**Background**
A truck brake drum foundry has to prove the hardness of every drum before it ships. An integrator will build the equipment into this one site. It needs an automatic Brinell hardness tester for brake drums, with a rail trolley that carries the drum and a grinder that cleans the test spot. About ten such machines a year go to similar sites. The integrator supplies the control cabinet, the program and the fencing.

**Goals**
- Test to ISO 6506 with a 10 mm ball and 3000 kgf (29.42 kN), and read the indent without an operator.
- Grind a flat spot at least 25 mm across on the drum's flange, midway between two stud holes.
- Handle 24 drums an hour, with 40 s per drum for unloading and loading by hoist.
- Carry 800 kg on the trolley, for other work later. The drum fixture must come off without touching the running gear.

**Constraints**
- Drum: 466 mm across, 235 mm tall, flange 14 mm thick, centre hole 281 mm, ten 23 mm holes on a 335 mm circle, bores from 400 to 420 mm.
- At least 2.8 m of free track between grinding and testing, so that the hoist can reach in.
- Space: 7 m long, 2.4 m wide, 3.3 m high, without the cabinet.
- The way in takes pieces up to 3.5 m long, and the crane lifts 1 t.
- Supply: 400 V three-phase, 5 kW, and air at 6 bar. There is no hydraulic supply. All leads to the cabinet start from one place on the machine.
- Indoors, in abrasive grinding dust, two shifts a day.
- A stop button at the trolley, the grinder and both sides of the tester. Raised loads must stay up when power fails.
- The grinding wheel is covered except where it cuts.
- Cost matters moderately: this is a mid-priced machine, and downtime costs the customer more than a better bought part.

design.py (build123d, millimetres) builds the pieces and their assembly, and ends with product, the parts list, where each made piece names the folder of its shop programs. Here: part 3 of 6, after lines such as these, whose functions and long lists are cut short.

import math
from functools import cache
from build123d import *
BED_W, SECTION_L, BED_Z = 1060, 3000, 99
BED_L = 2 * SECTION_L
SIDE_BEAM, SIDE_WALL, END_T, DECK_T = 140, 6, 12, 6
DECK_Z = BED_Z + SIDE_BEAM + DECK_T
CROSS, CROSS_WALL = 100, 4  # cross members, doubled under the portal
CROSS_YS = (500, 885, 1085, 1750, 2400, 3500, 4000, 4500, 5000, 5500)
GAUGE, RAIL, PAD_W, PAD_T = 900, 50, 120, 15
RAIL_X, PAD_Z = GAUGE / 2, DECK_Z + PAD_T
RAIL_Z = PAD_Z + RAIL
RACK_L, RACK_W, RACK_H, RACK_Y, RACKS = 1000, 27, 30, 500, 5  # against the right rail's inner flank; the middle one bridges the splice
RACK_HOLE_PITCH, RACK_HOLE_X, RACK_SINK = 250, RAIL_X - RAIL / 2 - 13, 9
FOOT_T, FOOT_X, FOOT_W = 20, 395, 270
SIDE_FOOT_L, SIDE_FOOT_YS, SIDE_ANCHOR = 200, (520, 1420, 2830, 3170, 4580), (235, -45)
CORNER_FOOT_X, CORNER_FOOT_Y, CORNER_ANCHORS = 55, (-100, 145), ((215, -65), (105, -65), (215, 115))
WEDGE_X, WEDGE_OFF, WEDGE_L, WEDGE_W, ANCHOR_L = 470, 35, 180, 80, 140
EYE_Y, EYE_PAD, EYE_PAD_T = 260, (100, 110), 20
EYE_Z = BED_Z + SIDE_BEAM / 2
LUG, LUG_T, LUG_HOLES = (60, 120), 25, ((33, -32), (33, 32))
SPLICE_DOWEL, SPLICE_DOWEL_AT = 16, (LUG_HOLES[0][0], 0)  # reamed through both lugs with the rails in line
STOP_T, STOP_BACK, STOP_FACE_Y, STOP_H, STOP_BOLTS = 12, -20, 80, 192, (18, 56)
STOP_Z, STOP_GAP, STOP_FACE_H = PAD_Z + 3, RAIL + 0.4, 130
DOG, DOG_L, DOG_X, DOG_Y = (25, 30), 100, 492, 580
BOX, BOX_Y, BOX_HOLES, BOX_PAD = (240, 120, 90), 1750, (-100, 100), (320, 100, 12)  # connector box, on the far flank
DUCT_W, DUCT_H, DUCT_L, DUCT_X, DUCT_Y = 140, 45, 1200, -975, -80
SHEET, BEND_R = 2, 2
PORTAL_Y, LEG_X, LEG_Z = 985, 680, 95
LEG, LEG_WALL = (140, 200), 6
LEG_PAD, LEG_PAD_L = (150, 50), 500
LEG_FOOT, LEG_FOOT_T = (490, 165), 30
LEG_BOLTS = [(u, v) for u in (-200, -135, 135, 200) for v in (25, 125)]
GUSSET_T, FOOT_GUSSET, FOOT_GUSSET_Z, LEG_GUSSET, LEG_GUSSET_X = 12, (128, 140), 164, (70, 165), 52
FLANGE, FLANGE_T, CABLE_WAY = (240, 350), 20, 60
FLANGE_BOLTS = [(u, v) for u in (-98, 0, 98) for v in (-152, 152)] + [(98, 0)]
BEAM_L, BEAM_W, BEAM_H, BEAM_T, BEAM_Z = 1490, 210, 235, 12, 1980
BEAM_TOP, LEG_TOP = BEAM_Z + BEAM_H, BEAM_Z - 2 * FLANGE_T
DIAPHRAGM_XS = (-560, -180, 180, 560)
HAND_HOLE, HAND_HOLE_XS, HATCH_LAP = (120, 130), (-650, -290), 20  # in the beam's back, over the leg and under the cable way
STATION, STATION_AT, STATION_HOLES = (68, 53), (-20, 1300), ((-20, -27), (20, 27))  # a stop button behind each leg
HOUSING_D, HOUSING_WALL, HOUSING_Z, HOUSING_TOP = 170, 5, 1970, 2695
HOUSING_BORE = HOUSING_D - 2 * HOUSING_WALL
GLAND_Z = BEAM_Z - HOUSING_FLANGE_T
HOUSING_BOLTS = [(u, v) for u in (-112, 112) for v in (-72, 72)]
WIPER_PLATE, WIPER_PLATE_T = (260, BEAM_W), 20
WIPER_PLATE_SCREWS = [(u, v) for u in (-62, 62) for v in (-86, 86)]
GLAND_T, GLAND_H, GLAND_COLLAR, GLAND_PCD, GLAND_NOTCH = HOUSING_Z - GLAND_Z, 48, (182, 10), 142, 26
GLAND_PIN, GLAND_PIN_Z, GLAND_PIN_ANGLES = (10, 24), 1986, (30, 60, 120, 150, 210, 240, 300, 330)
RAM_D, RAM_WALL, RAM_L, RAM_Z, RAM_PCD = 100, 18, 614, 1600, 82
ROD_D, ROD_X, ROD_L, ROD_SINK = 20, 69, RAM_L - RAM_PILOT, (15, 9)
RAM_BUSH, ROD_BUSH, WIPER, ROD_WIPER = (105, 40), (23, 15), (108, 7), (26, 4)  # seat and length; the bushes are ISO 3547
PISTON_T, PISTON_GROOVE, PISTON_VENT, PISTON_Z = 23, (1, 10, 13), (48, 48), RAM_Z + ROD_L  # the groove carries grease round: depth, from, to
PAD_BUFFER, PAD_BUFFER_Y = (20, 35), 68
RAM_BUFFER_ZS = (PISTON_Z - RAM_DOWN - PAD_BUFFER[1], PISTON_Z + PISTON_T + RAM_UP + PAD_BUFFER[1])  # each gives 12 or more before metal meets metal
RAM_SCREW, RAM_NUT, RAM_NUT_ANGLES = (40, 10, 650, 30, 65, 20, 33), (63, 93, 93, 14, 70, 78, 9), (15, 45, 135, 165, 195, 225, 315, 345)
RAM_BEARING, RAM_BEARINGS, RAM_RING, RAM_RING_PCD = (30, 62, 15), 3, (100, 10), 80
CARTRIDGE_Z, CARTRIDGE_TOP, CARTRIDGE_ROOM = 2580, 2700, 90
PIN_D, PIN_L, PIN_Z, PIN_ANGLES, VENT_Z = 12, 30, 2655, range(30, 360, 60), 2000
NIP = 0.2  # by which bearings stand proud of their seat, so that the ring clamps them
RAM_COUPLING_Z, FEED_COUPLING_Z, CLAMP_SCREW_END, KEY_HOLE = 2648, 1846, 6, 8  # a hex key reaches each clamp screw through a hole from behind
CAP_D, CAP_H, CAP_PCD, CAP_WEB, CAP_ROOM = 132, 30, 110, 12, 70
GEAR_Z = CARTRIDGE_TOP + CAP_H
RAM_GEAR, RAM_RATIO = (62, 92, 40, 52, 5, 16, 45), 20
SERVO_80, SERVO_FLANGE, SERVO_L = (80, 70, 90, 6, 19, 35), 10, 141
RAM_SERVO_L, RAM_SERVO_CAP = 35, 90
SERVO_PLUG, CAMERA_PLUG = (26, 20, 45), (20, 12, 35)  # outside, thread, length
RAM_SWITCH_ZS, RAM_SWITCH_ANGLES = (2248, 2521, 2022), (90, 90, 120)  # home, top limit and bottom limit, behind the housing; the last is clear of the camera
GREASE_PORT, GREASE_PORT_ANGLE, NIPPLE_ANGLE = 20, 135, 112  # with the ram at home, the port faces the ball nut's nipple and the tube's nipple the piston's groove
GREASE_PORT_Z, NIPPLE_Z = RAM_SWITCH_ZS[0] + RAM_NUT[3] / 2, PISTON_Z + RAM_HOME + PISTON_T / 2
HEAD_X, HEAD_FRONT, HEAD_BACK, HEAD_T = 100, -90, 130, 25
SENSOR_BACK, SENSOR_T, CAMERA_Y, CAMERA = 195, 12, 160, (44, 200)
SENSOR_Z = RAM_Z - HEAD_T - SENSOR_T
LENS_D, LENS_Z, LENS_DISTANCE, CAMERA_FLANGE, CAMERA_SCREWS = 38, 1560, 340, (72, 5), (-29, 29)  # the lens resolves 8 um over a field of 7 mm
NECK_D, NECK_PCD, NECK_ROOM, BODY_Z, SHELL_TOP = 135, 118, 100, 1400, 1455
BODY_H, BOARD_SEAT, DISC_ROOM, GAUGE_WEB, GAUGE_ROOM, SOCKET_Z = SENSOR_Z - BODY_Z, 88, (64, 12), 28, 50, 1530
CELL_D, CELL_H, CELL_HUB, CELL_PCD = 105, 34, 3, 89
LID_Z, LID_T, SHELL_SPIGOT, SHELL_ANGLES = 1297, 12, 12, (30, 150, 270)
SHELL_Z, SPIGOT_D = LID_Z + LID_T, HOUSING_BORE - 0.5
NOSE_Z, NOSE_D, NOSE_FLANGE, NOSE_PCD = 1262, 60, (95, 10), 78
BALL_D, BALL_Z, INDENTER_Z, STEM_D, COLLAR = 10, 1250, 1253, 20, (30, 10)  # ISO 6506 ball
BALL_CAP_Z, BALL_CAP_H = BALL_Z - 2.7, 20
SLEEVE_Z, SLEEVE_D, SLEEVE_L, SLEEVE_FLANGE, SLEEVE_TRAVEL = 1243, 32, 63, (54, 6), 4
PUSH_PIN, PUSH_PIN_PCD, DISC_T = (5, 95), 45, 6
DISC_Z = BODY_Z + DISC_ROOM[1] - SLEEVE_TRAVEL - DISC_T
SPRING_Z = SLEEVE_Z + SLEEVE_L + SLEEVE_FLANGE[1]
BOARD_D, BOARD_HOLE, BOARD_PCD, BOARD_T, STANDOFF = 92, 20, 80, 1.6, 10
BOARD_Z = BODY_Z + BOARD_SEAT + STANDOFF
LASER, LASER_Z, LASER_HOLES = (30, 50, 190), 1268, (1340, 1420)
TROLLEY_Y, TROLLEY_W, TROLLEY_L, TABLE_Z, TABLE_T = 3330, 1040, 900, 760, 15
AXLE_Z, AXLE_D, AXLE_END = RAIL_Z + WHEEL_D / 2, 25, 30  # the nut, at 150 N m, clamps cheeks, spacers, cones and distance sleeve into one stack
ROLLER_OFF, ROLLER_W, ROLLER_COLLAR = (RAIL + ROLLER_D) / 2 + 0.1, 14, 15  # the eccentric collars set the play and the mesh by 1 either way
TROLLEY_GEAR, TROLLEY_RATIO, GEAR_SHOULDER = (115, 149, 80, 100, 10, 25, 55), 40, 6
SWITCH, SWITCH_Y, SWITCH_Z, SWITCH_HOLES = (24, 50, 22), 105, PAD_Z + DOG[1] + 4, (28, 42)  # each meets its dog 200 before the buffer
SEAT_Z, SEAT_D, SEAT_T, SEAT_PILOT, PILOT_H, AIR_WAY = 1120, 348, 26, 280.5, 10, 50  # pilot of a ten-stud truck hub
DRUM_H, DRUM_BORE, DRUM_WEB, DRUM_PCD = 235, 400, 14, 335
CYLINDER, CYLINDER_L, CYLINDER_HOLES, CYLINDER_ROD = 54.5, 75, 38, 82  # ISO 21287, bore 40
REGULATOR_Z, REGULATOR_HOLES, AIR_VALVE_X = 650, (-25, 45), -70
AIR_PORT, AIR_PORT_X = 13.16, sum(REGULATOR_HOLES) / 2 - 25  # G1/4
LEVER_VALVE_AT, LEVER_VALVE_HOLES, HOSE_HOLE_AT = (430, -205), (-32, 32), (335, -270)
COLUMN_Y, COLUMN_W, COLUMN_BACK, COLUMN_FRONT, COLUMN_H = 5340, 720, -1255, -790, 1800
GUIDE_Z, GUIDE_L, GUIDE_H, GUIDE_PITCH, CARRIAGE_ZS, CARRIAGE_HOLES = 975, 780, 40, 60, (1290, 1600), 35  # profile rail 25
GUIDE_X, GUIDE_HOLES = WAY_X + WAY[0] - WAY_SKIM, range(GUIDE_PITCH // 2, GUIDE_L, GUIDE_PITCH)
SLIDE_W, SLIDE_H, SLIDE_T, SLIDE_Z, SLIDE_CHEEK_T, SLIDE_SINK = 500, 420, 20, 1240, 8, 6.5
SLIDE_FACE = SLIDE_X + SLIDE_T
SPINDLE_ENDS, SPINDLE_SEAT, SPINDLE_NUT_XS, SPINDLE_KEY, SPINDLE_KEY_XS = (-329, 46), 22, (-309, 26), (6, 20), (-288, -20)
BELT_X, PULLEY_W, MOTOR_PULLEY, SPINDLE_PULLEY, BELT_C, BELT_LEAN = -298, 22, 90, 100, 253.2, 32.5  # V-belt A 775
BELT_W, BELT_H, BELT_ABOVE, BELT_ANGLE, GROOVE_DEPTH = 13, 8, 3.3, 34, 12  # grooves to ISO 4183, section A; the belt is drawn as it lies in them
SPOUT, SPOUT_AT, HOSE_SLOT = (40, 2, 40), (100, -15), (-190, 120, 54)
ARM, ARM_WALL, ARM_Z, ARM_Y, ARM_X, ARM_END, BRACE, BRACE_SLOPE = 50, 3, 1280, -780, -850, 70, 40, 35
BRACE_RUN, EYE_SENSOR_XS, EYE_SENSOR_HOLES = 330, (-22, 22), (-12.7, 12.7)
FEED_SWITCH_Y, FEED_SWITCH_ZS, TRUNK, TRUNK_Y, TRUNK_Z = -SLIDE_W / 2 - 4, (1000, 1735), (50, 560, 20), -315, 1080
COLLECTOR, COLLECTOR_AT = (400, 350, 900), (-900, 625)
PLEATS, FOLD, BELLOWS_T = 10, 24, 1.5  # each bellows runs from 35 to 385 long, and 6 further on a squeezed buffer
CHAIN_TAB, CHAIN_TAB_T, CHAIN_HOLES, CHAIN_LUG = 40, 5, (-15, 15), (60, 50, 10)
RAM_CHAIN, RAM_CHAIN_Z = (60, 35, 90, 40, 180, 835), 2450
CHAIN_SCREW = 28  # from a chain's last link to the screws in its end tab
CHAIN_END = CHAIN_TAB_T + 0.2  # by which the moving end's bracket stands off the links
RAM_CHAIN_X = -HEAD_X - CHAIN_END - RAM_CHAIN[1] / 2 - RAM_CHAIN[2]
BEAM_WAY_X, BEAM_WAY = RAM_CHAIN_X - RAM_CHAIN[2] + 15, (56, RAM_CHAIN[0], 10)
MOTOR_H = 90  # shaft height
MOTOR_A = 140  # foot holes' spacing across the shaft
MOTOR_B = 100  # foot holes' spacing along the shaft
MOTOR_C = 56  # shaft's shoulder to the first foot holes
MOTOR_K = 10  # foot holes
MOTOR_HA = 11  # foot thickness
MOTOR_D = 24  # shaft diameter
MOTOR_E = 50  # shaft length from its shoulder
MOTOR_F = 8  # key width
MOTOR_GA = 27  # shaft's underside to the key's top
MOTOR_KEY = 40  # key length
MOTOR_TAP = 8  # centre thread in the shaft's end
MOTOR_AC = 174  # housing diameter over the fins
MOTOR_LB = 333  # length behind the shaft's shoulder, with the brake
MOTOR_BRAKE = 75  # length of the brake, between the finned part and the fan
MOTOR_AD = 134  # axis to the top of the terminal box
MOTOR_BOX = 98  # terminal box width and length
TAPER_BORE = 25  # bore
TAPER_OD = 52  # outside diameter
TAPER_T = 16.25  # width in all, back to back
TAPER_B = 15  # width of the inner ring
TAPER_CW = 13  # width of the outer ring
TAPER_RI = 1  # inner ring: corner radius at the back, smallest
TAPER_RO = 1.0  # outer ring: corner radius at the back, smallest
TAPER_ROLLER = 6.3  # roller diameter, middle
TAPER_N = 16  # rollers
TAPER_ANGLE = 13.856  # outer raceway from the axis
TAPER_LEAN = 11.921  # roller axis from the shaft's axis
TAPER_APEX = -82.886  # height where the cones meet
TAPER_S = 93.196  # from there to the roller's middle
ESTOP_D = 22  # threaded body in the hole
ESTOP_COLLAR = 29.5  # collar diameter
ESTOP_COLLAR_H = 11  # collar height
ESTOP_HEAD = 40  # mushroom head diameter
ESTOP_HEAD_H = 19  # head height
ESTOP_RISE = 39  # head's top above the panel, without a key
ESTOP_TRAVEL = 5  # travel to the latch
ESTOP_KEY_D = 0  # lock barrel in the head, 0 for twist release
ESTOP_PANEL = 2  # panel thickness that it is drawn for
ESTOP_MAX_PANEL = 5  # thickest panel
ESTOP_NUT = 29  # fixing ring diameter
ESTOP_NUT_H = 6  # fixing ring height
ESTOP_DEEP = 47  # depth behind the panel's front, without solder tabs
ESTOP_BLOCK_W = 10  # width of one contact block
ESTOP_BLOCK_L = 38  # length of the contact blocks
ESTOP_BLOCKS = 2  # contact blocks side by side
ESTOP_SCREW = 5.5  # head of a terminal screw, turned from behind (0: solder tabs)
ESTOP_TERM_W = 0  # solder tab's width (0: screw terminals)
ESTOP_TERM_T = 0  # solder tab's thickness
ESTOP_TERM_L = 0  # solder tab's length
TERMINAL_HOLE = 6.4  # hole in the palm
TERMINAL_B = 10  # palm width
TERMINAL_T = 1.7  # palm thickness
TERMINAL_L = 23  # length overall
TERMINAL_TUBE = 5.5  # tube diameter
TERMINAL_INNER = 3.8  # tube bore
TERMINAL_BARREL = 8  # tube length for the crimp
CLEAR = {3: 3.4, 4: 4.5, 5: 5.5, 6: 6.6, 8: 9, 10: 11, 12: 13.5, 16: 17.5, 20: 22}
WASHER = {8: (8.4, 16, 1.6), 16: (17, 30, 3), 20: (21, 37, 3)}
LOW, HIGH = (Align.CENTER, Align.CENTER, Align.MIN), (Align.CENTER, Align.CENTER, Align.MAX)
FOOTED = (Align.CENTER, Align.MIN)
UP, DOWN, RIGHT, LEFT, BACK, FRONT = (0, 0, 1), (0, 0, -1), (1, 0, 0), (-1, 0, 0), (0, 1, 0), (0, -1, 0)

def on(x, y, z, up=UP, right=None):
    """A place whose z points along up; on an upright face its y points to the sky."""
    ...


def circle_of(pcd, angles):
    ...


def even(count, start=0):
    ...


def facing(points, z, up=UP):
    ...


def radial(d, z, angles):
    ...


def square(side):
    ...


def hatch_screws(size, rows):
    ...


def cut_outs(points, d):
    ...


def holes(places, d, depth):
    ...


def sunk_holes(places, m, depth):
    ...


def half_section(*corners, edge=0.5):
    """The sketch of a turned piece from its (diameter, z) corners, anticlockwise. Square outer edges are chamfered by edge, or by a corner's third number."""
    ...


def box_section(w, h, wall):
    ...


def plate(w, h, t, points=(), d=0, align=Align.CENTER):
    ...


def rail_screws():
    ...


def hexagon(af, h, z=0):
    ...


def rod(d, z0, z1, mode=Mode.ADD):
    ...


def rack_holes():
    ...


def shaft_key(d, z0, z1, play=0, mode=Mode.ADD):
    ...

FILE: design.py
def gearbox_output(_, length, pilot, pcd, m, shaft, reach):
    with BuildPart() as output:
        revolve(half_section((0, -reach), (shaft, -reach), (shaft, -GEAR_SHOULDER), (shaft + 10, -GEAR_SHOULDER), (shaft + 10, 18.1), (36, 18.1, 0), (36, length - 45), (0, length - 45)), Axis.Z)
        shaft_key(shaft, 3 - reach, 3 + 1.5 * shaft - reach)
        rod(m, -reach, 2.5 * m - reach, Mode.SUBTRACT)  # tapped centre
    return output.part


def gearbox_input(_, length, *rest):
    d, reach = SERVO_80[4:]
    with BuildPart() as hub:
        revolve(half_section((0, length - 44.5), (36, length - 44.5), (36, length - 6), (d, length - 6), (d, length - reach), (0, length - reach)), Axis.Z)
        shaft_key(d, length - reach, length, 0.04, Mode.SUBTRACT)
    return hub.part


def servo_section(side, z):
    with BuildSketch(Plane.XY.offset(z)) as section:
        Rectangle(side, side)
        chamfer(section.vertices(), 0.31 * side)
    return section.sketch


def servo_socket(side, z):
    with Locations(on(-side / 2, 0, z, LEFT)):
        Cylinder(10, 10, align=LOW)


def servo_case(face, length, socket=True):
    side, pilot, pcd, m, shaft, _ = face
    with BuildPart() as case:
        with BuildSketch():
            RectangleRounded(side, side, 4)
            cut_outs(circle_of(pcd, even(4, 45)), CLEAR[m])
        extrude(amount=SERVO_FLANGE)
        extrude(servo_section(side, SERVO_FLANGE), length - SERVO_FLANGE)
        rod(pilot - 0.03, -3, 0)
        rod(shaft + 0.06, -3, 10, Mode.SUBTRACT)
        rod(0.6 * side + 0.6, 10, length - 6, Mode.SUBTRACT)
        if socket:
            servo_socket(side, length - 25)
    return case.part


def servo_rotor(face, length):
    side, shaft, reach = face[0], *face[4:]
    with BuildPart() as rotor:
        revolve(half_section((0, -reach), (shaft, -reach), (shaft, 10.1), (0.6 * side, 10.1), (0.6 * side, length - 6.1), (0, length - 6.1)), Axis.Z)
        shaft_key(shaft, 2 - reach, -8)
    return rotor.part


def make_ram_servo_cover():
    with BuildPart() as cover:
        extrude(servo_section(SERVO_80[0] - 2, 0), RAM_SERVO_CAP)
        chamfer(cover.edges().group_by(Axis.Z)[-1], 4)
        servo_socket(SERVO_80[0] - 2, RAM_SERVO_CAP - 30)
    return cover.part


def make_plug(d, bore, length):
    with BuildPart() as plug:
        revolve(half_section((bore, 0), (d, 0), (d, 0.6 * length, 2), (0.7 * d, 0.6 * length), (0.7 * d, length, 1), (0, length), (0, 10), (bore, 10)), Axis.Z)
    return plug.part


def make_ram_servo_plug():
    d, bore, _ = SERVO_PLUG
    with BuildPart() as plug:
        revolve(half_section((bore, 0), (d, 0), (d, 32, 4), (0, 32), (0, 10), (bore, 10)), Axis.Z)
        with Locations(on(0, 0, 20, FRONT)):
            rod(0.7 * d, 0, 30)  # the cable leaves downward
    return plug.part


def ball_screw(d, _, length, journal, journal_l, end, end_l):
    top = journal_l + end_l
    with BuildPart() as screw:
        revolve(half_section((0, -length), (d, -length, 2), (d, 0, 1), (journal, 0), (journal, journal_l, 1), (end, journal_l), (end, top), (0, top)), Axis.Z)
        shaft_key(end, top - 19, top - 2)
    return screw.part


def ball_nut(screw_d, nut, angles, across, port):
    d, length, flange, t, flats, pcd, hole = nut
    with BuildPart() as piece:
        with BuildSketch():
            Circle(flange / 2)
            Rectangle(flange, flats, rotation=across, mode=Mode.INTERSECT)
            cut_outs(circle_of(pcd, angles), hole)
        extrude(amount=t)
        revolve(half_section((0, t - length), (d - 0.02, t - length, 0.8), (d - 0.02, 0, 0), (0, 0)), Axis.Z)
        Hole(screw_d / 2 + 0.05)
        holes(radial(flange, t / 2, [port]), 6, 8)  # grease port
    return piece.part


def bearing_inner(bore, outside, w):
    """The inner ring with the band that its balls sweep."""
    land, ball = bore + 0.31 * (outside - bore), bore + 0.78 * (outside - bore)
    with BuildPart() as inner:
        revolve(half_section((bore, 0, 0.6), (land, 0, 0), (land, 0.2 * w), (ball, 0.2 * w, 0.2 * w), (ball, 0.8 * w, 0.2 * w), (land, 0.8 * w), (land, w, 0), (bore, w, 0.6)), Axis.Z)
    return inner.part


def bearing_outer(bore, outside, w):
    land, ball = bore + 0.66 * (outside - bore), bore + 0.78 * (outside - bore) + 0.06
    with BuildPart() as outer:
        revolve(half_section((land, 0, 0), (outside, 0, 0.6), (outside, w, 0.6), (land, w, 0), (land, 0.8 * w + 0.03, 0), (ball, 0.8 * w + 0.03), (ball, 0.2 * w - 0.03), (land, 0.2 * w - 0.03, 0)), Axis.Z)
    return outer.part


def lock_nut(m, d, h, pcd):
    with BuildPart() as nut:
        revolve(half_section((m, 0, 0), (d, 0, (d - m) / 2 - 4.5), (d, h), (m, h, 0)), Axis.Z)
        with PolarLocations(d / 2, 4):
            Box(4, 5, h, align=LOW, mode=Mode.SUBTRACT)
        holes(facing(circle_of(pcd, even(3, 45)), h), 3, 3)  # sockets of the locking screws
    return nut.part


def make_load_cell():
    with BuildPart() as cell:
        revolve(half_section((16, -CELL_HUB, 0), (32, -CELL_HUB), (32, 8), (74, 8), (74, 0), (CELL_D, 0), (CELL_D, CELL_H), (74, CELL_H), (74, CELL_H - 3), (16, CELL_H - 3, 0)), Axis.Z)
        holes(facing(circle_of(CELL_PCD, even(8, 22.5)), CELL_H), CLEAR[6], CELL_H)
        holes(facing(circle_of(PUSH_PIN_PCD + 2, even(6, 90)), CELL_H), 12, CELL_H)  # between the spokes
        with Locations(on(CELL_D / 2 - 1, 0, 12, RIGHT)):
            Cylinder(5, 6, align=LOW)  # lead
    return cell.part


def make_depth_gauge():
    with BuildPart() as gauge:
        revolve(half_section((4.05, 2), (12, 2), (12, GAUGE_WEB - DISC_ROOM[1]), (18, GAUGE_WEB - DISC_ROOM[1]), (18, 60, 1), (0, 60), (0, 30), (4.05, 30)), Axis.Z)
    return gauge.part


def make_gauge_plunger():
    with BuildPart() as plunger:
        revolve(half_section((0, 0), (4, 0, 0.8), (4, 29.5), (0, 29.5)), Axis.Z)
    return plunger.part


def make_standoff():
    with BuildPart() as standoff:
        extrude(*hexagon(5.5, STANDOFF))
        rod(3, -6, 0)
        rod(3, 4, STANDOFF, Mode.SUBTRACT)
    return standoff.part


def make_head_socket():
    with BuildPart() as socket:
        revolve(half_section((0, -15), (16, -15), (16, 0), (20, 0, 0), (20, 4), (12, 4, 0), (12, -5), (0, -5)), Axis.Z)  # IEC 61076-2-101
    return socket.part


def make_head_plug():
    with BuildPart() as plug:
        revolve(half_section((0, -8), (12, -8), (12, 0), (15, 0, 0), (15, 30, 2), (0, 30)), Axis.Z)
        with Locations(on(0, 0, 21, RIGHT)):
            rod(11, 0, 30)  # the cable leaves to the side
    return plug.part


def make_camera():
    (d, h), face = CAMERA, LENS_Z - SENSOR_Z - SENSOR_T
    with BuildPart() as camera:
        revolve(half_section((0, face + 3), (LENS_D, face + 3), (LENS_D, face), (d, face), (d, 12), (30, 26), (30, 45), (d, 45), (d, h - 20, 3), (12, h - 20), (12, h - 10), (0, h - 10)), Axis.Z)
        with BuildSketch():
            RectangleRounded(CAMERA_FLANGE[0], d + 4, 12)
            cut_outs([(u, 0) for u in CAMERA_SCREWS], CLEAR[5])
        extrude(amount=CAMERA_FLANGE[1])
    return camera.part


def make_laser_sensor():
    w, deep, h = LASER
    with BuildPart() as sensor:
        with Locations((0, 0, -2)):
            Box(w, h, deep + 2, align=(Align.CENTER, Align.MIN, Align.MIN))
        with Locations(on(0, 0, -HOUSING_D / 2, BACK)):
            Cylinder(HOUSING_D / 2, h, align=LOW, mode=Mode.SUBTRACT)  # saddle
        holes(facing([(0, z - LASER_Z) for z in LASER_HOLES], deep), CLEAR[5], deep + 2)
        holes([on(0, 0, deep / 2, FRONT)], 14, 2)  # window
    return sensor.part


def make_barrel_switch():
    with BuildPart() as switch:
        rod(8, 0, 45)
        extrude(*hexagon(13, 4, HOUSING_WALL - 0.3))
    return switch.part


def block_switch(hole):
    w, h, t = SWITCH
    return plate(w, h, t, [(0, v) for v in SWITCH_HOLES], hole, FOOTED)


def make_light_sensor():
    return plate(24, 32, 12, [(0, v) for v in EYE_SENSOR_HOLES], CLEAR[3])


def tube_plug(lead_hole):
    with BuildPart() as plug:
        with BuildSketch():
            RectangleRounded(ARM, ARM, ARM_WALL + 2)
        extrude(amount=4)
        extrude(box_section(ARM - 2 * ARM_WALL, ARM - 2 * ARM_WALL, 2), -12)
        if lead_hole:
            Hole(lead_hole / 2)
    return plug.part


def make_trunking():
    w, h, t = TRUNK
    with BuildPart() as trunk:
        Box(w, h, t, align=(Align.CENTER, Align.MIN, Align.MIN))
        with Locations((0, 0, 2)):
            Box(w - 4, h, t - 4, align=(Align.CENTER, Align.MIN, Align.MIN), mode=Mode.SUBTRACT)
        holes(facing([(0, 40), (0, h - 40)], t), CLEAR[5], t)
        holes(facing([(0, 40), (0, h - 40)], t), 11, 2)
        holes(facing([(0, h / 2)], 2), 20, 2)
    return trunk.part


def make_cable_chain(w, h, r, pitch, fixed, moving):
    """The bend's centre at the origin; the fixed run lies at -y, the moving one at +y. The fixed run ends in a tab."""
    with BuildPart() as chain:
        for grow, width, mode in ((0, w, Mode.ADD), (-4, w - 12, Mode.SUBTRACT)):
            outer, inner = r + h / 2 + grow, r - h / 2 - grow
            with BuildSketch():
                with BuildLine():
                    Polyline((0, outer), (moving, outer), (moving, inner), (0, inner))
                    ThreePointArc((0, inner), (-inner, 0), (0, -inner))
                    Polyline((0, -inner), (fixed, -inner), (fixed, -outer), (0, -outer))
                    ThreePointArc((0, -outer), (-outer, 0), (0, outer))
                make_face()
            extrude(amount=width / 2, both=True, mode=mode)
        bend = round(math.pi * r / pitch)
        links = [Pos(x, s * r) for s, run in ((-1, fixed), (1, moving)) for x in range(pitch // 2, run - pitch // 2, pitch)]
        links += [Rot(0, 0, 180 * (k + 0.5) / bend) * Pos(0, r) for k in range(bend)]
        with Locations(*links):
            Box(0.5 * pitch, h + 6, w - 14, mode=Mode.SUBTRACT)  # between the links' cross bars
        with Locations((fixed - 4, (CHAIN_TAB_T - h) / 2 - r)):
            Box(CHAIN_TAB + 4, CHAIN_TAB_T, w, align=(Align.MIN, Align.CENTER, Align.CENTER))
        sunk_holes(chain_screws(w, h, r, pitch, fixed, moving)[:2], 6, CHAIN_TAB_T)
    return chain.part


def make_chain_end(w, h, r, pitch, fixed, moving):
    """The bracket that straddles the last link of the moving run."""
    with BuildPart() as bracket:
        with BuildSketch(Plane.YZ.offset(moving - 25)):
            with Locations((r - h / 2, 0)):
                Rectangle(h + CHAIN_END, w + 6, align=(Align.MIN, Align.CENTER))
                Rectangle(h + CHAIN_END - CHAIN_TAB_T, w + 0.4, align=(Align.MIN, Align.CENTER), mode=Mode.SUBTRACT)
        extrude(amount=CHAIN_TAB + 25)
        sunk_holes(chain_screws(w, h, r, pitch, fixed, moving)[2:], 6, CHAIN_TAB_T)
    return bracket.part


def chain_screws(w, h, r, pitch, fixed, moving):
    return [on(run + CHAIN_SCREW, s * (r + h / 2 - CHAIN_TAB_T + off), u, (0, -s, 0)) for s, run, off in ((-1, fixed, 0), (1, moving, CHAIN_END)) for u in CHAIN_HOLES]


def make_bellows(h):
    deep, half, pleat = SLIDE_FACE - COLUMN_FRONT, SLIDE_W / 2, round(math.sqrt(FOLD ** 2 - ((h - 4) / (2 * PLEATS)) ** 2), 1)

    def frame(z, inset, wide):
        a, b = (deep - inset, half - inset), (deep - inset - wide, half - inset - wide)
        return Wire.make_polygon([(5, -a[1], z), (a[0], -a[1], z), (*a, z), (5, a[1], z), (5, b[1], z), (*b, z), (b[0], -b[1], z), (5, -b[1], z)])

    folds = [frame(2 + (h - 4) * k / (2 * PLEATS), pleat * (1 - k % 2), BELLOWS_T) for k in range(2 * PLEATS + 1)]
    with BuildPart() as bellows:
        loft([Face(fold) for fold in folds], ruled=True)
        for z in (0, h - 2):
            extrude(Face(frame(z, 0, FOLD + BELLOWS_T + 1)), 2, UP)  # end frames
    return bellows.part


def make_follower_stud():
    with BuildPart() as stud:
        revolve(half_section((0, -15.2), (22, -15.2), (22, -14.65), (16, -14.65), (16, -0.55), (22, -0.55), (22, 0), (ROLLER_COLLAR, 0), (ROLLER_COLLAR, 11, 0.4), (12, 11),
                             (12, 25, 0.8), (0, 25), edge=0), Axis.Z)  # the collar is drawn at its middle setting, on the stud's axis
        extrude(*hexagon(6, 5, 20), mode=Mode.SUBTRACT)
    return stud.part


def make_cylinder_body():
    with BuildPart() as body:
        with BuildSketch():
            RectangleRounded(CYLINDER, CYLINDER, 5)
            cut_outs(square(CYLINDER_HOLES), 6)
        extrude(amount=CYLINDER_L)
        rod(40, 12, CYLINDER_L - 18, Mode.SUBTRACT)
        rod(12.06, 12, CYLINDER_L, Mode.SUBTRACT)
        with Locations(*[on(0, -CYLINDER / 2, z, FRONT) for z in (8, CYLINDER_L - 8)]):
            Cylinder(6, 16, align=LOW)  # push-in fittings
    return body.part


def make_cylinder_rod():
    with BuildPart() as piston:
        revolve(half_section((0, 12), (39.9, 12), (39.9, 27), (12, 27), (12, CYLINDER_ROD), (8, CYLINDER_ROD, 0), (8, CYLINDER_ROD - 14), (0, CYLINDER_ROD - 14)), Axis.Z)
    return piston.part


def make_air_regulator():
    middle = sum(REGULATOR_HOLES) / 2
    with BuildPart() as unit:
        with Locations((middle, 0)):
            Box(92, 24, 3, align=LOW)
            with Locations((0, -10, 3)):
                Box(50, 50, 46, align=LOW)
                Cylinder(20, 64, align=LOW)  # gauge
            with Locations(on(0, -105, 26, BACK)):
                Cylinder(18, 70, align=LOW)  # filter bowl
                Cylinder(13, 150, align=LOW)  # knob
        holes(facing([(u, 0) for u in REGULATOR_HOLES], 3), CLEAR[6], 3)
        holes([on(AIR_PORT_X, -24, 26, LEFT)], AIR_PORT, 10)
    return unit.part


def make_air_valve():
    with BuildPart() as valve:
        with Locations((AIR_VALVE_X, -80, 6)):
            Box(64, 44, 40, align=LOW)
        with Locations((AIR_VALVE_X + 20, -60, 26)):
            Box(16, 44, 16, align=(Align.CENTER, Align.MIN, Align.CENTER))  # elbow
        with Locations(on(AIR_VALVE_X + 20, -24, 26, RIGHT)):
            rod(AIR_PORT, 0, AIR_PORT_X - AIR_VALVE_X - 12)  # nipple
    return valve.part


def make_lever_valve():
    with BuildPart() as valve:
        with BuildSketch():
            RectangleRounded(62, 82, 8)
            cut_outs([(0, u) for u in LEVER_VALVE_HOLES], CLEAR[6])
        extrude(amount=18)
        rod(12, 18, 36)
    return valve.part


def make_valve_lever():
    with BuildPart() as lever:
        revolve(half_section((12.06, 0), (48, 0), (48, 30, 6), (0, 30), (0, 18.05), (12.06, 18.05)), Axis.Z)
        with Locations(on(0, 0, 16, (0.5, 0.8, 0.3), (0.8, -0.5, 0))):
            rod(11, 16, 110)
            rod(17, 110, 150)
    return lever.part


def make_guide_rail():
    with BuildPart() as rail:
        with BuildSketch(Plane.YZ):
            Rectangle(23, 22, align=FOOTED)
            with Locations((-11.5, 12), (11.5, 12)):
                Rectangle(6.4, 6, mode=Mode.SUBTRACT)
        extrude(amount=GUIDE_L)
        holes(facing([(u, 0) for u in GUIDE_HOLES], 22), 7, 22)
        holes(facing([(u, 0) for u in GUIDE_HOLES], 22), 11, 9)
    return rail.part


def make_carriage():
    with BuildPart() as carriage:
        with BuildSketch(Plane.YZ):
            with Locations((0, 5.5)):
                Rectangle(48, GUIDE_H - 5.5, align=FOOTED)
            Rectangle(23.1, 22.05, align=FOOTED, mode=Mode.SUBTRACT)
            with Locations((-11.5, 12), (11.5, 12)):
                Rectangle(6.3, 5.9)
        extrude(amount=42, both=True)
        holes(facing(square(CARRIAGE_HOLES), GUIDE_H), 6, 8)
    return carriage.part


def make_parallel_key():
    with BuildPart() as key:
        with BuildSketch():
            SlotOverall(SPINDLE_KEY[1], SPINDLE_KEY[0])
        extrude(amount=SPINDLE_KEY[0])
    return key.part


def make_v_belt():
    r1, r2 = SPINDLE_PULLEY / 2, MOTOR_PULLEY / 2
    a = math.asin((r1 - r2) / BELT_C)
    top1, top2 = (r1 * math.sin(a), r1 * math.cos(a)), (BELT_C + r2 * math.sin(a), r2 * math.cos(a))
    low = BELT_W / 2 - BELT_H * math.tan(math.radians(BELT_ANGLE / 2))
    with BuildPart() as belt:
        with BuildLine() as pitch_line:
            Line(top1, top2)
            ThreePointArc(top2, (BELT_C + r2, 0), (top2[0], -top2[1]))
            Line((top2[0], -top2[1]), (top1[0], -top1[1]))
            ThreePointArc((top1[0], -top1[1]), (-r1, 0), top1)
        with BuildSketch(Plane(origin=(*top1, 0), x_dir=(math.sin(a), math.cos(a), 0), z_dir=(math.cos(a), -math.sin(a), 0))):
            Polygon((BELT_ABOVE, -BELT_W / 2), (BELT_ABOVE, BELT_W / 2), (BELT_ABOVE - BELT_H, low), (BELT_ABOVE - BELT_H, -low), align=None)
        sweep(path=pitch_line.wire())
    return belt.part


def make_dust_collector():
    w, deep, h = COLLECTOR
    with BuildPart() as unit:
        with BuildSketch():
            RectangleRounded(w, deep, 20)
        extrude(amount=h)
        with Locations(on(w / 2, -deep / 4, h - 70, RIGHT)):
            Cylinder(22, 30, align=LOW)  # inlet
        with Locations((0, 0, h / 2)):
            Box(w - 20, deep - 20, h - 20, mode=Mode.SUBTRACT)
        holes([on(w / 2 + 30, -deep / 4, h - 70, RIGHT)], SPOUT[0] - 2 * SPOUT[1], 45)
        with Locations(*[(w / 2, 0, z) for z in range(100, 240, 28)]):
            Box(24, deep - 120, 12, mode=Mode.SUBTRACT)  # outlet louvres
        with Locations((w / 2 - 70, -deep / 2, h - 300)):
            Box(18, 24, 110)  # door handle
    return unit.part


def make_brake_drum():
    bore, top = SEAT_PILOT + 0.5, DRUM_H - DRUM_WEB
    with BuildPart() as drum:
        revolve(half_section((DRUM_BORE, 0), (440, 0), (446, 22), (466, 30), (466, 58), (436, 70), (426, top - 16), (392, DRUM_H), (bore, DRUM_H), (bore, top), (DRUM_BORE - 24, top), (DRUM_BORE, top - 24), edge=1), Axis.Z)
        holes(facing(circle_of(DRUM_PCD, even(10)), DRUM_H), 23, DRUM_WEB)
    return drum.part


def on_its_feet(part):
    return part.moved(Plane(origin=(0, 0, MOTOR_H), x_dir=(0, 1, 0), z_dir=(1, 0, 0)).location)  # drawn upright, then laid on its feet

def make_motor_housing():
    front, back = -0.14 * MOTOR_AC, MOTOR_BRAKE - MOTOR_LB + 0.4 * MOTOR_AC  # the finned part
    with BuildPart() as housing:
        with Locations((0, 0, front)):
            Cylinder(MOTOR_AC * 0.44, front - back, align=(Align.CENTER, Align.CENTER, Align.MAX))
            Cylinder(MOTOR_AC * 0.48, MOTOR_AC * 0.12, align=(Align.CENTER, Align.CENTER, Align.MAX))  # front shield
            Cylinder(MOTOR_AC * 0.46, MOTOR_AC * 0.09, align=(Align.CENTER, Align.CENTER, Align.MIN))
            Cylinder(MOTOR_AC * 0.2, -front - 1, align=(Align.CENTER, Align.CENTER, Align.MIN))  # bearing seat
        with Locations((0, 0, back)):
            Cylinder(MOTOR_AC * 0.38, MOTOR_BRAKE, align=(Align.CENTER, Align.CENTER, Align.MAX))  # brake, under the cowl
        long = MOTOR_B + 3 * MOTOR_K
        with Locations((0, -MOTOR_H, -MOTOR_C - MOTOR_B / 2)):
            with Locations((MOTOR_A / 2 + 1.4 * MOTOR_K, 0, 0)):
                Box(MOTOR_A / 2 + 1.4 * MOTOR_K - 0.26 * MOTOR_AC, MOTOR_HA, long, align=(Align.MAX, Align.MIN, Align.CENTER))  # feet
            with Locations((-MOTOR_A / 2 - 1.4 * MOTOR_K, 0, 0)):
                Box(MOTOR_A / 2 + 1.4 * MOTOR_K - 0.26 * MOTOR_AC, MOTOR_HA, long, align=(Align.MIN, Align.MIN, Align.CENTER))
            with Locations((0.3 * MOTOR_AC, 0, 0), (-0.3 * MOTOR_AC, 0, 0)):
                Box(0.08 * MOTOR_AC, MOTOR_H - 0.25 * MOTOR_AC, long, align=(Align.CENTER, Align.MIN, Align.CENTER))
        with Locations(*[Location((x, -MOTOR_H, z), (90, 0, 0)) for x in (-MOTOR_A / 2, MOTOR_A / 2) for z in (-MOTOR_C, -MOTOR_C - MOTOR_B)]):
            Cylinder(MOTOR_K / 2, 3 * MOTOR_HA, mode=Mode.SUBTRACT)
        with Locations((0, MOTOR_AD - 1, front - MOTOR_BOX * 0.62)):
            Box(MOTOR_BOX, MOTOR_AD - MOTOR_AC * 0.4, MOTOR_BOX, align=(Align.CENTER, Align.MAX, Align.CENTER))  # terminal box
        with Locations((0, MOTOR_AD - 4, front - MOTOR_BOX * 0.62)):
            Box(MOTOR_BOX + 4, 8, MOTOR_BOX + 4)  # its lid
            with GridLocations(MOTOR_BOX - 10, 0.1, 2, 1):
                with Locations((0, 4, MOTOR_BOX / 2 - 5), (0, 4, 5 - MOTOR_BOX / 2)):
                    Box(6, 2, 6, mode=Mode.SUBTRACT)  # screws, sunk
        with Locations(Location((MOTOR_BOX / 2, (MOTOR_AD + MOTOR_AC / 2) / 2 - 4, front - MOTOR_BOX * 0.62), (0, 90, 0))):
            Cylinder(MOTOR_AD * 0.08, 6)  # cable entry, plugged
        Cylinder(MOTOR_D / 2 + 0.1, 3 * MOTOR_LB, mode=Mode.SUBTRACT)
        with Locations((0, 0, (front + back) / 2)):
            Cylinder(0.22 * MOTOR_AC + 0.5, (front - back) / 2 + 6, mode=Mode.SUBTRACT)  # the rotor's room
        with BuildSketch(Plane.XY.offset(front)):
            with PolarLocations(MOTOR_AC * 0.45, 36):
                Rectangle(MOTOR_AC * 0.1, MOTOR_AC * 0.018)
        extrude(amount=back - front)  # cooling fins
    return on_its_feet(housing.part)


def make_motor_cowl():
    with BuildPart() as cowl:
        with Locations((0, 0, -MOTOR_LB)):
            Cylinder(MOTOR_AC / 2, MOTOR_AC * 0.4 + MOTOR_BRAKE, align=(Align.CENTER, Align.CENTER, Align.MIN))
        fillet(cowl.edges().group_by(Axis.Z)[0], MOTOR_AC * 0.05)
        with Locations((0, 0, 3 - MOTOR_LB)):
            Cylinder(MOTOR_AC * 0.47, MOTOR_AC, align=(Align.CENTER, Align.CENTER, Align.MIN), mode=Mode.SUBTRACT)
        with BuildSketch(Plane.XY.offset(-MOTOR_LB)):
            for k in (0.36, 0.3, 0.24, 0.18, 0.12):
                Circle(MOTOR_AC * (k + 0.018))
                Circle(MOTOR_AC * (k - 0.018), mode=Mode.SUBTRACT)
            with PolarLocations(0, 3):
                Rectangle(MOTOR_AC, MOTOR_AC * 0.04, mode=Mode.SUBTRACT)  # spokes
        extrude(amount=4, mode=Mode.SUBTRACT)  # air grille
    return on_its_feet(cowl.part)


def make_motor_shaft():
    with BuildPart() as shaft:
        with Locations((0, 0, MOTOR_E)):
            Cylinder(MOTOR_D / 2, MOTOR_E + MOTOR_LB - 0.1 * MOTOR_AC, align=(Align.CENTER, Align.CENTER, Align.MAX))
        chamfer(shaft.edges().group_by(Axis.Z)[-1], MOTOR_D * 0.05)
        with Locations((0, MOTOR_GA - MOTOR_D / 2, MOTOR_E / 2)):
            Box(MOTOR_F, MOTOR_D / 2, MOTOR_KEY, align=(Align.CENTER, Align.MAX, Align.CENTER))  # key
        with Locations((0, 0, MOTOR_E)):
            Cylinder(MOTOR_TAP / 2, 4 * MOTOR_TAP, mode=Mode.SUBTRACT)
        with Locations((0, 0, 0.13 * MOTOR_AC - (MOTOR_LB - MOTOR_BRAKE) / 2)):
            Cylinder(0.22 * MOTOR_AC, (MOTOR_LB - MOTOR_BRAKE) / 2 - 0.27 * MOTOR_AC)  # rotor
        with Locations((0, 0, -MOTOR_LB + 0.2 * MOTOR_AC)):
            Cylinder(MOTOR_AC * 0.1, MOTOR_AC * 0.16)  # fan
            with PolarLocations(MOTOR_AC * 0.22, 7):
                Box(MOTOR_AC * 0.28, 3, MOTOR_AC * 0.16)
    return on_its_feet(shaft.part)


def make_taper_outer_ring():
    slope = math.tan(math.radians(TAPER_ANGLE))
    with BuildPart() as ring:
        Cylinder(TAPER_OD / 2, TAPER_CW, align=(Align.CENTER, Align.CENTER, Align.MIN))
        fillet(ring.edges().filter_by(GeomType.CIRCLE).sort_by(Axis.Z)[0], TAPER_RO)
        Cone(0.04 - TAPER_APEX * slope, 0.04 + (TAPER_CW - TAPER_APEX) * slope, TAPER_CW, align=(Align.CENTER, Align.CENTER, Align.MIN), mode=Mode.SUBTRACT)
    return ring.part


def make_taper_inner_ring():
    half = math.radians(TAPER_ANGLE - TAPER_LEAN)  # the roller's own taper
    slope = math.tan(math.radians(TAPER_LEAN) - half)
    long = 0.68 * TAPER_B
    low, high = TAPER_T - 0.87 * TAPER_B, TAPER_T - 0.19 * TAPER_B  # the raceway lies between two ribs
    r_low, r_high = (low - TAPER_APEX) * slope + 0.05, (high - TAPER_APEX) * slope + 0.05
    cage = (TAPER_BORE + TAPER_OD) / 4 + 0.2 * TAPER_ROLLER
    flare = 0.41 * TAPER_B * math.tan(math.radians(TAPER_LEAN))
    with BuildPart() as ring:
        with Locations((0, 0, (low + high) / 2)):
            Cone(cage - flare, cage + flare, 0.82 * TAPER_B)
            Cone(cage - flare - 0.12 * TAPER_ROLLER, cage + flare - 0.12 * TAPER_ROLLER, 0.82 * TAPER_B, mode=Mode.SUBTRACT)
        with Locations(*[Rot(0, 0, 360 * k / TAPER_N) * Pos(0, 0, TAPER_APEX) * Rot(0, TAPER_LEAN, 0) * Pos(0, 0, TAPER_S) for k in range(TAPER_N)]):
            Cone((TAPER_S - long / 2) * math.tan(half), (TAPER_S + long / 2) * math.tan(half), long)
        with BuildSketch(Plane.XZ):
            Polygon((TAPER_BORE / 2, TAPER_T - TAPER_B), (r_low + 0.12 * TAPER_ROLLER, TAPER_T - TAPER_B), (r_low + 0.12 * TAPER_ROLLER, low), (r_low, low), (r_high, high),
                    (r_high + 0.35 * TAPER_ROLLER, high), (r_high + 0.35 * TAPER_ROLLER, TAPER_T), (TAPER_BORE / 2, TAPER_T), align=None)
        revolve(axis=Axis.Z)
        fillet(ring.edges().filter_by(GeomType.CIRCLE).group_by(Axis.Z)[-1].sort_by(SortBy.RADIUS)[0], TAPER_RI)
    return ring.part


def make_estop_body():
    with BuildPart() as body:
        Cylinder(ESTOP_COLLAR / 2, ESTOP_COLLAR_H, align=(Align.CENTER, Align.CENTER, Align.MIN))
        fillet(body.edges().group_by(Axis.Z)[-1], 1.2)
        Cylinder(ESTOP_D / 2, ESTOP_MAX_PANEL + ESTOP_NUT_H + 2, rotation=(180, 0, 0), align=(Align.CENTER, Align.CENTER, Align.MIN))
        with Locations((0, 0, ESTOP_COLLAR_H)):
            Cylinder(0.41 * ESTOP_D + 0.15, 2 * ESTOP_TRAVEL + 2, mode=Mode.SUBTRACT)  # the head's stem slides here
    return body.part


def make_estop_head():
    with BuildPart() as head:
        with Locations((0, 0, ESTOP_RISE - ESTOP_HEAD_H / 2)):
            Cylinder(ESTOP_HEAD / 2, ESTOP_HEAD_H)
        fillet(head.edges().group_by(Axis.Z)[-1], 0.5 * ESTOP_HEAD_H)
        fillet(head.edges().group_by(Axis.Z)[0], 1.5)
        with Locations((0, 0, ESTOP_COLLAR_H - 0.8)):
            Cylinder(0.41 * ESTOP_D, ESTOP_RISE - ESTOP_COLLAR_H - 2, align=(Align.CENTER, Align.CENTER, Align.MIN))
        if ESTOP_KEY_D:
            with Locations((0, 0, ESTOP_RISE - 1)):
                Cylinder(ESTOP_KEY_D / 2, 5, align=(Align.CENTER, Align.CENTER, Align.MIN))
            with Locations((0, 0, ESTOP_RISE + 4)):
                Box(2, 0.55 * ESTOP_KEY_D, 6, mode=Mode.SUBTRACT)  # keyway
        else:
            with BuildSketch(Plane.XY.offset(ESTOP_RISE)):  # arrows that show the way to turn
                for a in (0, 120, 240):
                    SlotArc(CenterArc((0, 0), 0.19 * ESTOP_HEAD, a, 60), 0.035 * ESTOP_HEAD)
                    with Locations(Location((0.19 * ESTOP_HEAD * math.cos(math.radians(a)), 0.19 * ESTOP_HEAD * math.sin(math.radians(a)), 0), (0, 0, a + 30))):
                        RegularPolygon(0.07 * ESTOP_HEAD, 3)
            extrude(amount=-0.7, mode=Mode.SUBTRACT)
    return head.part


def make_estop_nut():
    with BuildPart() as nut:
        with Locations((0, 0, -ESTOP_PANEL - ESTOP_NUT_H / 2)):
            Cylinder(ESTOP_NUT / 2, ESTOP_NUT_H)
            with PolarLocations(ESTOP_NUT / 2, 12):
                Cylinder(0.05 * ESTOP_NUT, ESTOP_NUT_H, mode=Mode.SUBTRACT)
            Cylinder(ESTOP_D / 2, ESTOP_NUT_H, mode=Mode.SUBTRACT)
    return nut.part


def make_estop_contacts():
    top = -ESTOP_MAX_PANEL - ESTOP_NUT_H - 2
    with BuildPart() as contacts:
        with Locations((0, 0, top - 3)):
            Box(ESTOP_COLLAR, ESTOP_COLLAR, 6)  # coupling on the body's end
        fillet(contacts.edges().filter_by(Axis.Z), 2)
        with Locations((0, 0, (top - 6 - ESTOP_DEEP) / 2)):
            with GridLocations(ESTOP_BLOCK_W, 0, ESTOP_BLOCKS, 1):
                Box(ESTOP_BLOCK_W - 0.3, ESTOP_BLOCK_L, ESTOP_DEEP + top - 6)
        if ESTOP_SCREW:
            with GridLocations(ESTOP_BLOCK_W, ESTOP_BLOCK_L, ESTOP_BLOCKS, 2):
                with Locations((0, 0, 8 - ESTOP_DEEP)):
                    Box(4.5, 12, 4.5, mode=Mode.SUBTRACT)  # the wire goes in at the block's end
            with GridLocations(ESTOP_BLOCK_W, ESTOP_BLOCK_L - 10, ESTOP_BLOCKS, 2):
                with Locations((0, 0, -ESTOP_DEEP)):
                    Cylinder(ESTOP_SCREW / 2 + 0.5, 6, mode=Mode.SUBTRACT)
                with Locations((0, 0, 2.2 - ESTOP_DEEP)):
                    Cylinder(ESTOP_SCREW / 2, 2.4)  # terminal screw, sunk
                with Locations((0, 0, 1 - ESTOP_DEEP)):
                    Box(ESTOP_SCREW, 1, 1.6, mode=Mode.SUBTRACT)
        else:
            with Locations((0, 0, -ESTOP_DEEP - ESTOP_TERM_L / 2)):
                with GridLocations(ESTOP_BLOCK_W, ESTOP_BLOCK_L - 1.6 * ESTOP_TERM_W, ESTOP_BLOCKS, 2):
                    Box(ESTOP_TERM_W, ESTOP_TERM_T, ESTOP_TERM_L)
    return contacts.part


def make_terminal_lug():
    end = TERMINAL_L - TERMINAL_B / 2
    with BuildPart() as lug:
        with BuildSketch():
            Circle(TERMINAL_B / 2)
            with Locations((TERMINAL_B / 4, 0)):
                Rectangle(TERMINAL_B / 2 + 0.2, TERMINAL_B)
            Circle(TERMINAL_HOLE / 2, mode=Mode.SUBTRACT)
        extrude(amount=TERMINAL_T)
        with BuildSketch(Plane.YZ.offset(TERMINAL_B / 2)):  # the flat palm opens into the tube
            with Locations((0, TERMINAL_T / 2)):
                RectangleRounded(TERMINAL_B, TERMINAL_T, 0.2 * TERMINAL_T)
        with BuildSketch(Plane.YZ.offset(end - TERMINAL_BARREL)):
            with Locations((0, TERMINAL_TUBE / 2)):
                RectangleRounded(TERMINAL_TUBE, TERMINAL_TUBE, TERMINAL_TUBE / 2 - 0.02)  # as good as round
        loft()
        with BuildSketch(Plane.YZ.offset(end - TERMINAL_BARREL)):
            with Locations((0, TERMINAL_TUBE / 2)):
                Circle(TERMINAL_TUBE / 2)
        extrude(amount=TERMINAL_BARREL)
        with BuildSketch(Plane.YZ.offset(end)):
            with Locations((0, TERMINAL_TUBE / 2)):
                Circle(TERMINAL_INNER / 2)
        extrude(amount=-TERMINAL_BARREL, mode=Mode.SUBTRACT)
        with Locations((end - TERMINAL_BARREL + 1.3, 0, TERMINAL_TUBE)):
            Cylinder(0.8, TERMINAL_TUBE, mode=Mode.SUBTRACT)  # to see that the wire is home
    return lug.part


# ================================================================ Where the copies stand
def half_turn(places, y=0):
    """The places, and the same turned half round an upright line on the bed's centre line."""
    return places + [Pos(0, y) * Rot(0, 0, 180) * Pos(0, -y) * at for at in places]


def moved(places, by):
    return [by * at for at in places]


def raised(places, h):
    return [at * Pos(0, 0, h) for at in places]


def turned_over(places):
    return [at * Rot(180, 0, 0) for at in places]


def within(parents, places):
    return [parent * at for parent in parents for at in places]


SIDES, MIDDLE = (1, -1), BED_L / 2
PORTAL, TROLLEY, COLUMN = Pos(0, PORTAL_Y), Pos(0, TROLLEY_Y), Pos(0, COLUMN_Y)
AT = {}

# ---- Bed
AT["Side beam"] = [at for y in (0, SECTION_L) for at in half_turn([on((SIDE_BEAM - BED_W) / 2, y + END_T, EYE_Z, BACK)], y + SECTION_L / 2)]
AT["Cross member"] = [on(SIDE_BEAM - BED_W / 2, y, DECK_Z - DECK_T - CROSS / 2, RIGHT) for y in CROSS_YS]
AT["End plate"] = [on(0, y + u, EYE_Z, BACK) for y in (0, SECTION_L) for u in (0, SECTION_L - END_T)]
AT["Near deck"], AT["Far deck"] = ([on(0, y, DECK_Z - DECK_T)] for y in (0, SECTION_L))
AT["Rack pad"], AT["Rail pad"] = ([on(s * RAIL_X, y, DECK_Z + PAD_T / 2, BACK) for y in (0, SECTION_L)] for s in SIDES)
AT["Rail"] = half_turn([on(s * RAIL_X, 0, PAD_Z + RAIL / 2, BACK) for s in SIDES], MIDDLE)
AT["Rail screw"] = within(AT["Rail"], rail_screws())
AT["Rack"] = [on(RAIL_X - RAIL / 2, RACK_Y + k * RACK_L, PAD_Z, BACK) for k in range(RACKS)]
AT["Rack screw"] = [on(RACK_HOLE_X, RACK_Y + k * RACK_L + y, PAD_Z + RACK_H - RACK_SINK) for k in range(RACKS) for y in rack_holes()]
AT["Corner foot"] = half_turn([on(FOOT_X, 0, BED_Z - FOOT_T), on(-FOOT_X, 0, BED_Z, DOWN, LEFT)], MIDDLE)
AT["Side foot"] = [at for y in SIDE_FOOT_YS for at in (on(FOOT_X, y, BED_Z - FOOT_T), on(-FOOT_X, y, BED_Z, DOWN, LEFT))]
AT["Levelling wedge"] = [on(s * WEDGE_X, y + WEDGE_OFF, 0, UP, (s, 0, 0)) for y in (0, *SIDE_FOOT_YS, BED_L - 2 * WEDGE_OFF) for s in SIDES]
BED_ANCHORS = [at.position for at in within(AT["Corner foot"], facing(CORNER_ANCHORS, 0)) + within(AT["Side foot"], facing([SIDE_ANCHOR], 0))]
AT["Anchor stud"] = [on(p.X, p.Y, ANCHOR_L) for p in BED_ANCHORS]  # resin anchors; they go on 125 into the concrete and are drawn to its face
AT["Anchor washer"] = [on(p.X, p.Y, BED_Z) for p in BED_ANCHORS]
AT["Anchor nut"] = raised(AT["Anchor washer"], WASHER[16][2])
AT["Eye pad"] = [on(s * BED_W / 2, y + u, EYE_Z, (s, 0, 0)) for y in (0, SECTION_L) for u in (EYE_Y, SECTION_L - EYE_Y) for s in SIDES]
AT["Eye bolt"] = [at * Pos(0, 0, EYE_PAD_T) * Rot(0, 0, 0 if k // 2 == 1 else 90) for k, at in enumerate(AT["Eye pad"])]
AT["Splice lug"] = [on(s * BED_W / 2, y, EYE_Z, BACK, (s, 0, 0)) for y in (MIDDLE - LUG_T, MIDDLE) for s in SIDES]
AT["Splice bolt"] = within(AT["Splice lug"][:2], facing(LUG_HOLES, 0, DOWN))
AT["Splice nut"] = within(AT["Splice lug"][2:], facing(LUG_HOLES, LUG_T))
AT["Splice dowel"] = within(AT["Splice lug"][:2], facing([SPLICE_DOWEL_AT], 0))
AT["Leg pad"] = moved(half_turn([on((BED_W + LEG_PAD[1]) / 2, -LEG_PAD_L / 2, LEG_Z + LEG_PAD[0] / 2, BACK, UP)]), PORTAL)
AT["Box pad"] = [on(-BED_W / 2, BOX_Y, EYE_Z, LEFT)]
AT["Connector box"] = raised(AT["Box pad"], BOX_PAD[2])
AT["Box screw with thread lock"] = within(AT["Connector box"], facing([(u, 0) for u in BOX_HOLES], 5))
STOPS = half_turn([Pos(s * RAIL_X, 0) for s in SIDES], MIDDLE)
AT["Stop cheek"] = within(STOPS, [on(x, 0, STOP_Z, RIGHT) for x in (-STOP_GAP / 2 - STOP_T, STOP_GAP / 2)])
AT["Stop face"] = within(STOPS, [on(0, STOP_FACE_Y - 15, RAIL_Z, BACK)])
AT["End buffer"] = within(STOPS, [on(0, STOP_FACE_Y, AXLE_Z, BACK)])
AT["Stop bolt"] = within(STOPS, [on(STOP_GAP / 2 + STOP_T, y, PAD_Z + RAIL / 2, RIGHT) for y in STOP_BOLTS])
AT["Stop nut"] = turned_over(raised(AT["Stop bolt"], -STOP_GAP - 2 * STOP_T))
AT["Switch dog"] = [on(DOG_X, y, PAD_Z + DOG[1] / 2, BACK) for y in (DOG_Y, BED_L - DOG_Y - DOG_L)]
AT["Floor duct"] = [on(DUCT_X, DUCT_Y + DUCT_L / 2, DUCT_H, DOWN)]

# ---- Portal
LEG_FOOT_X = LEG_X - LEG[0] / 2 - LEG_FOOT_T
AT["Leg"] = [on(s * LEG_X, 0, LEG_Z) for s in SIDES]
AT["Stop station"] = [on(s * LEG_X + STATION_AT[0], LEG[1] / 2, STATION_AT[1], BACK) for s in SIDES]
AT["Stop station head"], AT["Stop station screw"] = raised(AT["Stop station"], STATION[1]), within(AT["Stop station"], facing(STATION_HOLES, 4))
AT["Leg foot"] = half_turn([on(LEG_FOOT_X, 0, LEG_Z, RIGHT)])
AT["Leg washer"] = within(AT["Leg foot"], facing(LEG_BOLTS, LEG_FOOT_T))
AT["Leg bolt"] = raised(AT["Leg washer"], WASHER[20][2])
AT["Foot gusset"] = half_turn([on(LEG_X - LEG[0] / 2, LEG[1] / 2, FOOT_GUSSET_Z), on(LEG_X - LEG[0] / 2, -LEG[1] / 2, FOOT_GUSSET_Z + GUSSET_T, DOWN)])
AT["Leg gusset"] = half_turn([on(LEG_X + u * LEG_GUSSET_X + s * GUSSET_T / 2, s * LEG[1] / 2, LEG_TOP, (-s, 0, 0), (0, s, 0)) for s in SIDES for u in SIDES])
AT["Portal flange"] = half_turn([on(LEG_X, 0, LEG_TOP)]) + half_turn([on(LEG_X, 0, LEG_TOP + FLANGE_T)])
AT["Flange bolt"] = within(AT["Portal flange"][2:], facing(FLANGE_BOLTS, FLANGE_T))
AT["Flange nut"] = within(AT["Portal flange"][:2], facing(FLANGE_BOLTS, 0, DOWN))
AT["Beam bottom"], AT["Beam top"] = [on(0, 0, BEAM_Z)], [on(0, 0, BEAM_TOP - BEAM_T)]
AT["Beam side"], AT["Beam back"] = ([at] for at in half_turn([on(0, BEAM_T - BEAM_W / 2, BEAM_Z + BEAM_H / 2, FRONT)]))
AT["Hand hole cover"] = [on(x, BEAM_W / 2, BEAM_Z + BEAM_H / 2, BACK) for x in HAND_HOLE_XS]
AT["Hand hole screw"] = within(AT["Hand hole cover"], facing(hatch_screws(HAND_HOLE, (-1, 1)), SHEET))
AT["Beam end"] = half_turn([on(BEAM_L / 2 - BEAM_T, 0, BEAM_Z + BEAM_H / 2, RIGHT)])
AT["Diaphragm"] = [on(x - BEAM_T / 2, 0, BEAM_Z + BEAM_H / 2, RIGHT) for x in DIAPHRAGM_XS]

# ---- Loading unit
RAM_SHOULDER = CARTRIDGE_Z - NIP
AT["Housing tube"], AT["Housing flange"], AT["Gland"] = [on(0, 0, HOUSING_Z)], [on(0, 0, GLAND_Z)], [on(0, 0, GLAND_Z)]
AT["Housing screw"] = facing(HOUSING_BOLTS, GLAND_Z, DOWN)
AT["Wiper plate"], AT["Wiper"] = [on(0, 0, GLAND_Z - WIPER_PLATE_T)], [on(0, 0, GLAND_Z)]
AT["Wiper plate screw"] = facing(WIPER_PLATE_SCREWS, GLAND_Z - WIPER_PLATE_T, DOWN)
AT["Gland screw"] = facing(circle_of(GLAND_PCD, even(4, 35)), GLAND_Z - WIPER_PLATE_T, DOWN)
AT["Ram bush"], AT["Rod bush"] = [on(0, 0, GLAND_Z + GLAND_H - 1 - RAM_BUSH[1])], [on(s * ROD_X, 0, HOUSING_Z - ROD_BUSH[1]) for s in SIDES]
AT["Rod wiper"] = [on(s * ROD_X, 0, GLAND_Z) for s in SIDES]
AT["Gland pin"] = raised(radial(HOUSING_D, GLAND_PIN_Z, GLAND_PIN_ANGLES), -GLAND_PIN[1] - 0.3)
AT["Ram buffer"] = [on(0, s * PAD_BUFFER_Y, z, up) for z, up in zip(RAM_BUFFER_ZS, (UP, DOWN)) for s in SIDES]
AT["Ram"], AT["Guide rod"], AT["Piston"] = [on(0, 0, RAM_Z)], [on(s * ROD_X, 0, RAM_Z) for s in SIDES], [on(0, 0, PISTON_Z)]
AT["Rod screw"] = [on(s * ROD_X, 0, PISTON_Z + PISTON_T) for s in SIDES]
AT["Ram ball screw"], AT["Ram ball nut"] = [on(0, 0, RAM_SHOULDER)], [on(0, 0, PISTON_Z + PISTON_T) * Rot(0, 0, GREASE_PORT_ANGLE)]
AT["Ram nut screw"] = within(AT["Ram ball nut"], facing(circle_of(RAM_NUT[5], RAM_NUT_ANGLES), RAM_NUT[3]))
AT["Grease nipple"] = within(AT["Ram ball nut"], radial(RAM_NUT[2], RAM_NUT[3] / 2, [0])) + raised(radial(HOUSING_D, NIPPLE_Z, [NIPPLE_ANGLE]), 1)  # the taper thread stops short of the bore
AT["Port plug"] = radial(HOUSING_D, GREASE_PORT_Z, [GREASE_PORT_ANGLE])
AT["Ram bearing inner"] = AT["Ram bearing outer"] = [on(0, 0, RAM_SHOULDER + k * RAM_BEARING[2]) for k in range(RAM_BEARINGS)]
AT["Ram bearing ring"] = [on(0, 0, RAM_SHOULDER - RAM_RING[1])]
AT["Ram ring screw"] = within(AT["Ram bearing ring"], facing(circle_of(RAM_RING_PCD, even(6)), 0, DOWN))
AT["Ram lock nut"] = raised(AT["Ram ball screw"], RAM_BEARINGS * RAM_BEARING[2])
AT["Ram coupling"] = [on(0, 0, RAM_COUPLING_Z)]
AT["Bearing cartridge"], AT["Motor cap"] = [on(0, 0, CARTRIDGE_Z)], [on(0, 0, CARTRIDGE_TOP)]
AT["Cartridge pin"] = raised(radial(HOUSING_D, PIN_Z, PIN_ANGLES), -PIN_L - 0.3)
AT["Motor cap screw"] = facing(circle_of(CAP_PCD, even(4)), GEAR_Z - 9)
AT["Ram gearbox case"] = AT["Ram gearbox output"] = AT["Ram gearbox input"] = [on(0, 0, GEAR_Z)]
AT["Ram gearbox screw"] = facing(circle_of(RAM_GEAR[3], even(4, 45)), GEAR_Z - CAP_WEB, DOWN)
AT["Ram servo case"] = AT["Ram servo rotor"] = [on(0, 0, GEAR_Z + RAM_GEAR[1])]
AT["Ram servo cover"] = raised(AT["Ram servo case"], RAM_SERVO_L)
AT["Ram servo screw"] = within(AT["Ram servo case"], facing(circle_of(SERVO_80[2], even(4, 45)), SERVO_FLANGE))
AT["Ram servo plug"] = within(AT["Ram servo cover"], [on(1 - SERVO_80[0] / 2, 0, RAM_SERVO_CAP - 30, LEFT)])
AT["Ram limit switch"] = [radial(HOUSING_BORE + 0.6, z, [angle])[0] for z, angle in zip(RAM_SWITCH_ZS, RAM_SWITCH_ANGLES)]
AT["Ram cable chain"] = AT["Ram chain end"] = [on(RAM_CHAIN_X, 0, RAM_CHAIN_Z, FRONT, DOWN)]
AT["Ram chain screw"] = within(AT["Ram cable chain"], chain_screws(*RAM_CHAIN))
AT["Beam grommet"] = [on(BEAM_WAY_X, 0, BEAM_TOP)]
AT["Chain lug"] = [on(RAM_CHAIN_X - RAM_CHAIN[2] - RAM_CHAIN[1] / 2, 0, BEAM_TOP, LEFT)]

# ---- Test head
AT["Head plate"], AT["Sensor plate"], AT["Head body"] = [on(0, 0, RAM_Z - HEAD_T)], [on(0, 0, SENSOR_Z)], [on(0, 0, BODY_Z)]
AT["Head plate screw"] = facing(circle_of(RAM_PCD, even(6, 30)), RAM_Z - HEAD_T, DOWN)
AT["Rod foot screw"] = [on(s * ROD_X, 0, RAM_Z - HEAD_T + ROD_SINK[1], DOWN) for s in SIDES]
AT["Neck screw"] = facing(circle_of(NECK_PCD, even(4, 45)), RAM_Z)
AT["Load cell"], AT["Cell screw"] = [on(0, 0, BODY_Z - CELL_H)], facing(circle_of(CELL_PCD, even(8, 22.5)), BODY_Z - CELL_H, DOWN)
AT["Head shell"], AT["Head lid"], AT["Nose"] = [on(0, 0, SHELL_Z)], [on(0, 0, LID_Z)], [on(0, 0, NOSE_Z)]
AT["Shell screw"] = [at for z in (SHELL_Z + SHELL_SPIGOT / 2, SHELL_TOP - SHELL_SPIGOT / 2) for at in radial(HOUSING_D, z, SHELL_ANGLES)]
AT["Nose screw"] = facing(circle_of(NOSE_PCD, even(4, 45)), LID_Z - NOSE_FLANGE[1], DOWN)
AT["Indenter"], AT["Carbide ball"], AT["Ball cap"] = [on(0, 0, INDENTER_Z)], [on(0, 0, BALL_Z)], [on(0, 0, BALL_CAP_Z)]
AT["Measuring sleeve"], AT["Sleeve spring"], AT["Transfer disc"] = [on(0, 0, SLEEVE_Z)], [on(0, 0, SPRING_Z)], [on(0, 0, DISC_Z)]
AT["Transfer pin"] = facing(circle_of(PUSH_PIN_PCD, even(3, 90)), DISC_Z - PUSH_PIN[1])
AT["Depth gauge"], AT["Gauge plunger"] = [on(0, 0, BODY_Z + DISC_ROOM[1])], [on(0, 0, DISC_Z + DISC_T)]
AT["Signal board"], AT["Standoff"] = [on(0, 0, BOARD_Z)], facing(circle_of(BOARD_PCD, even(4, 45)), BOARD_Z - STANDOFF)
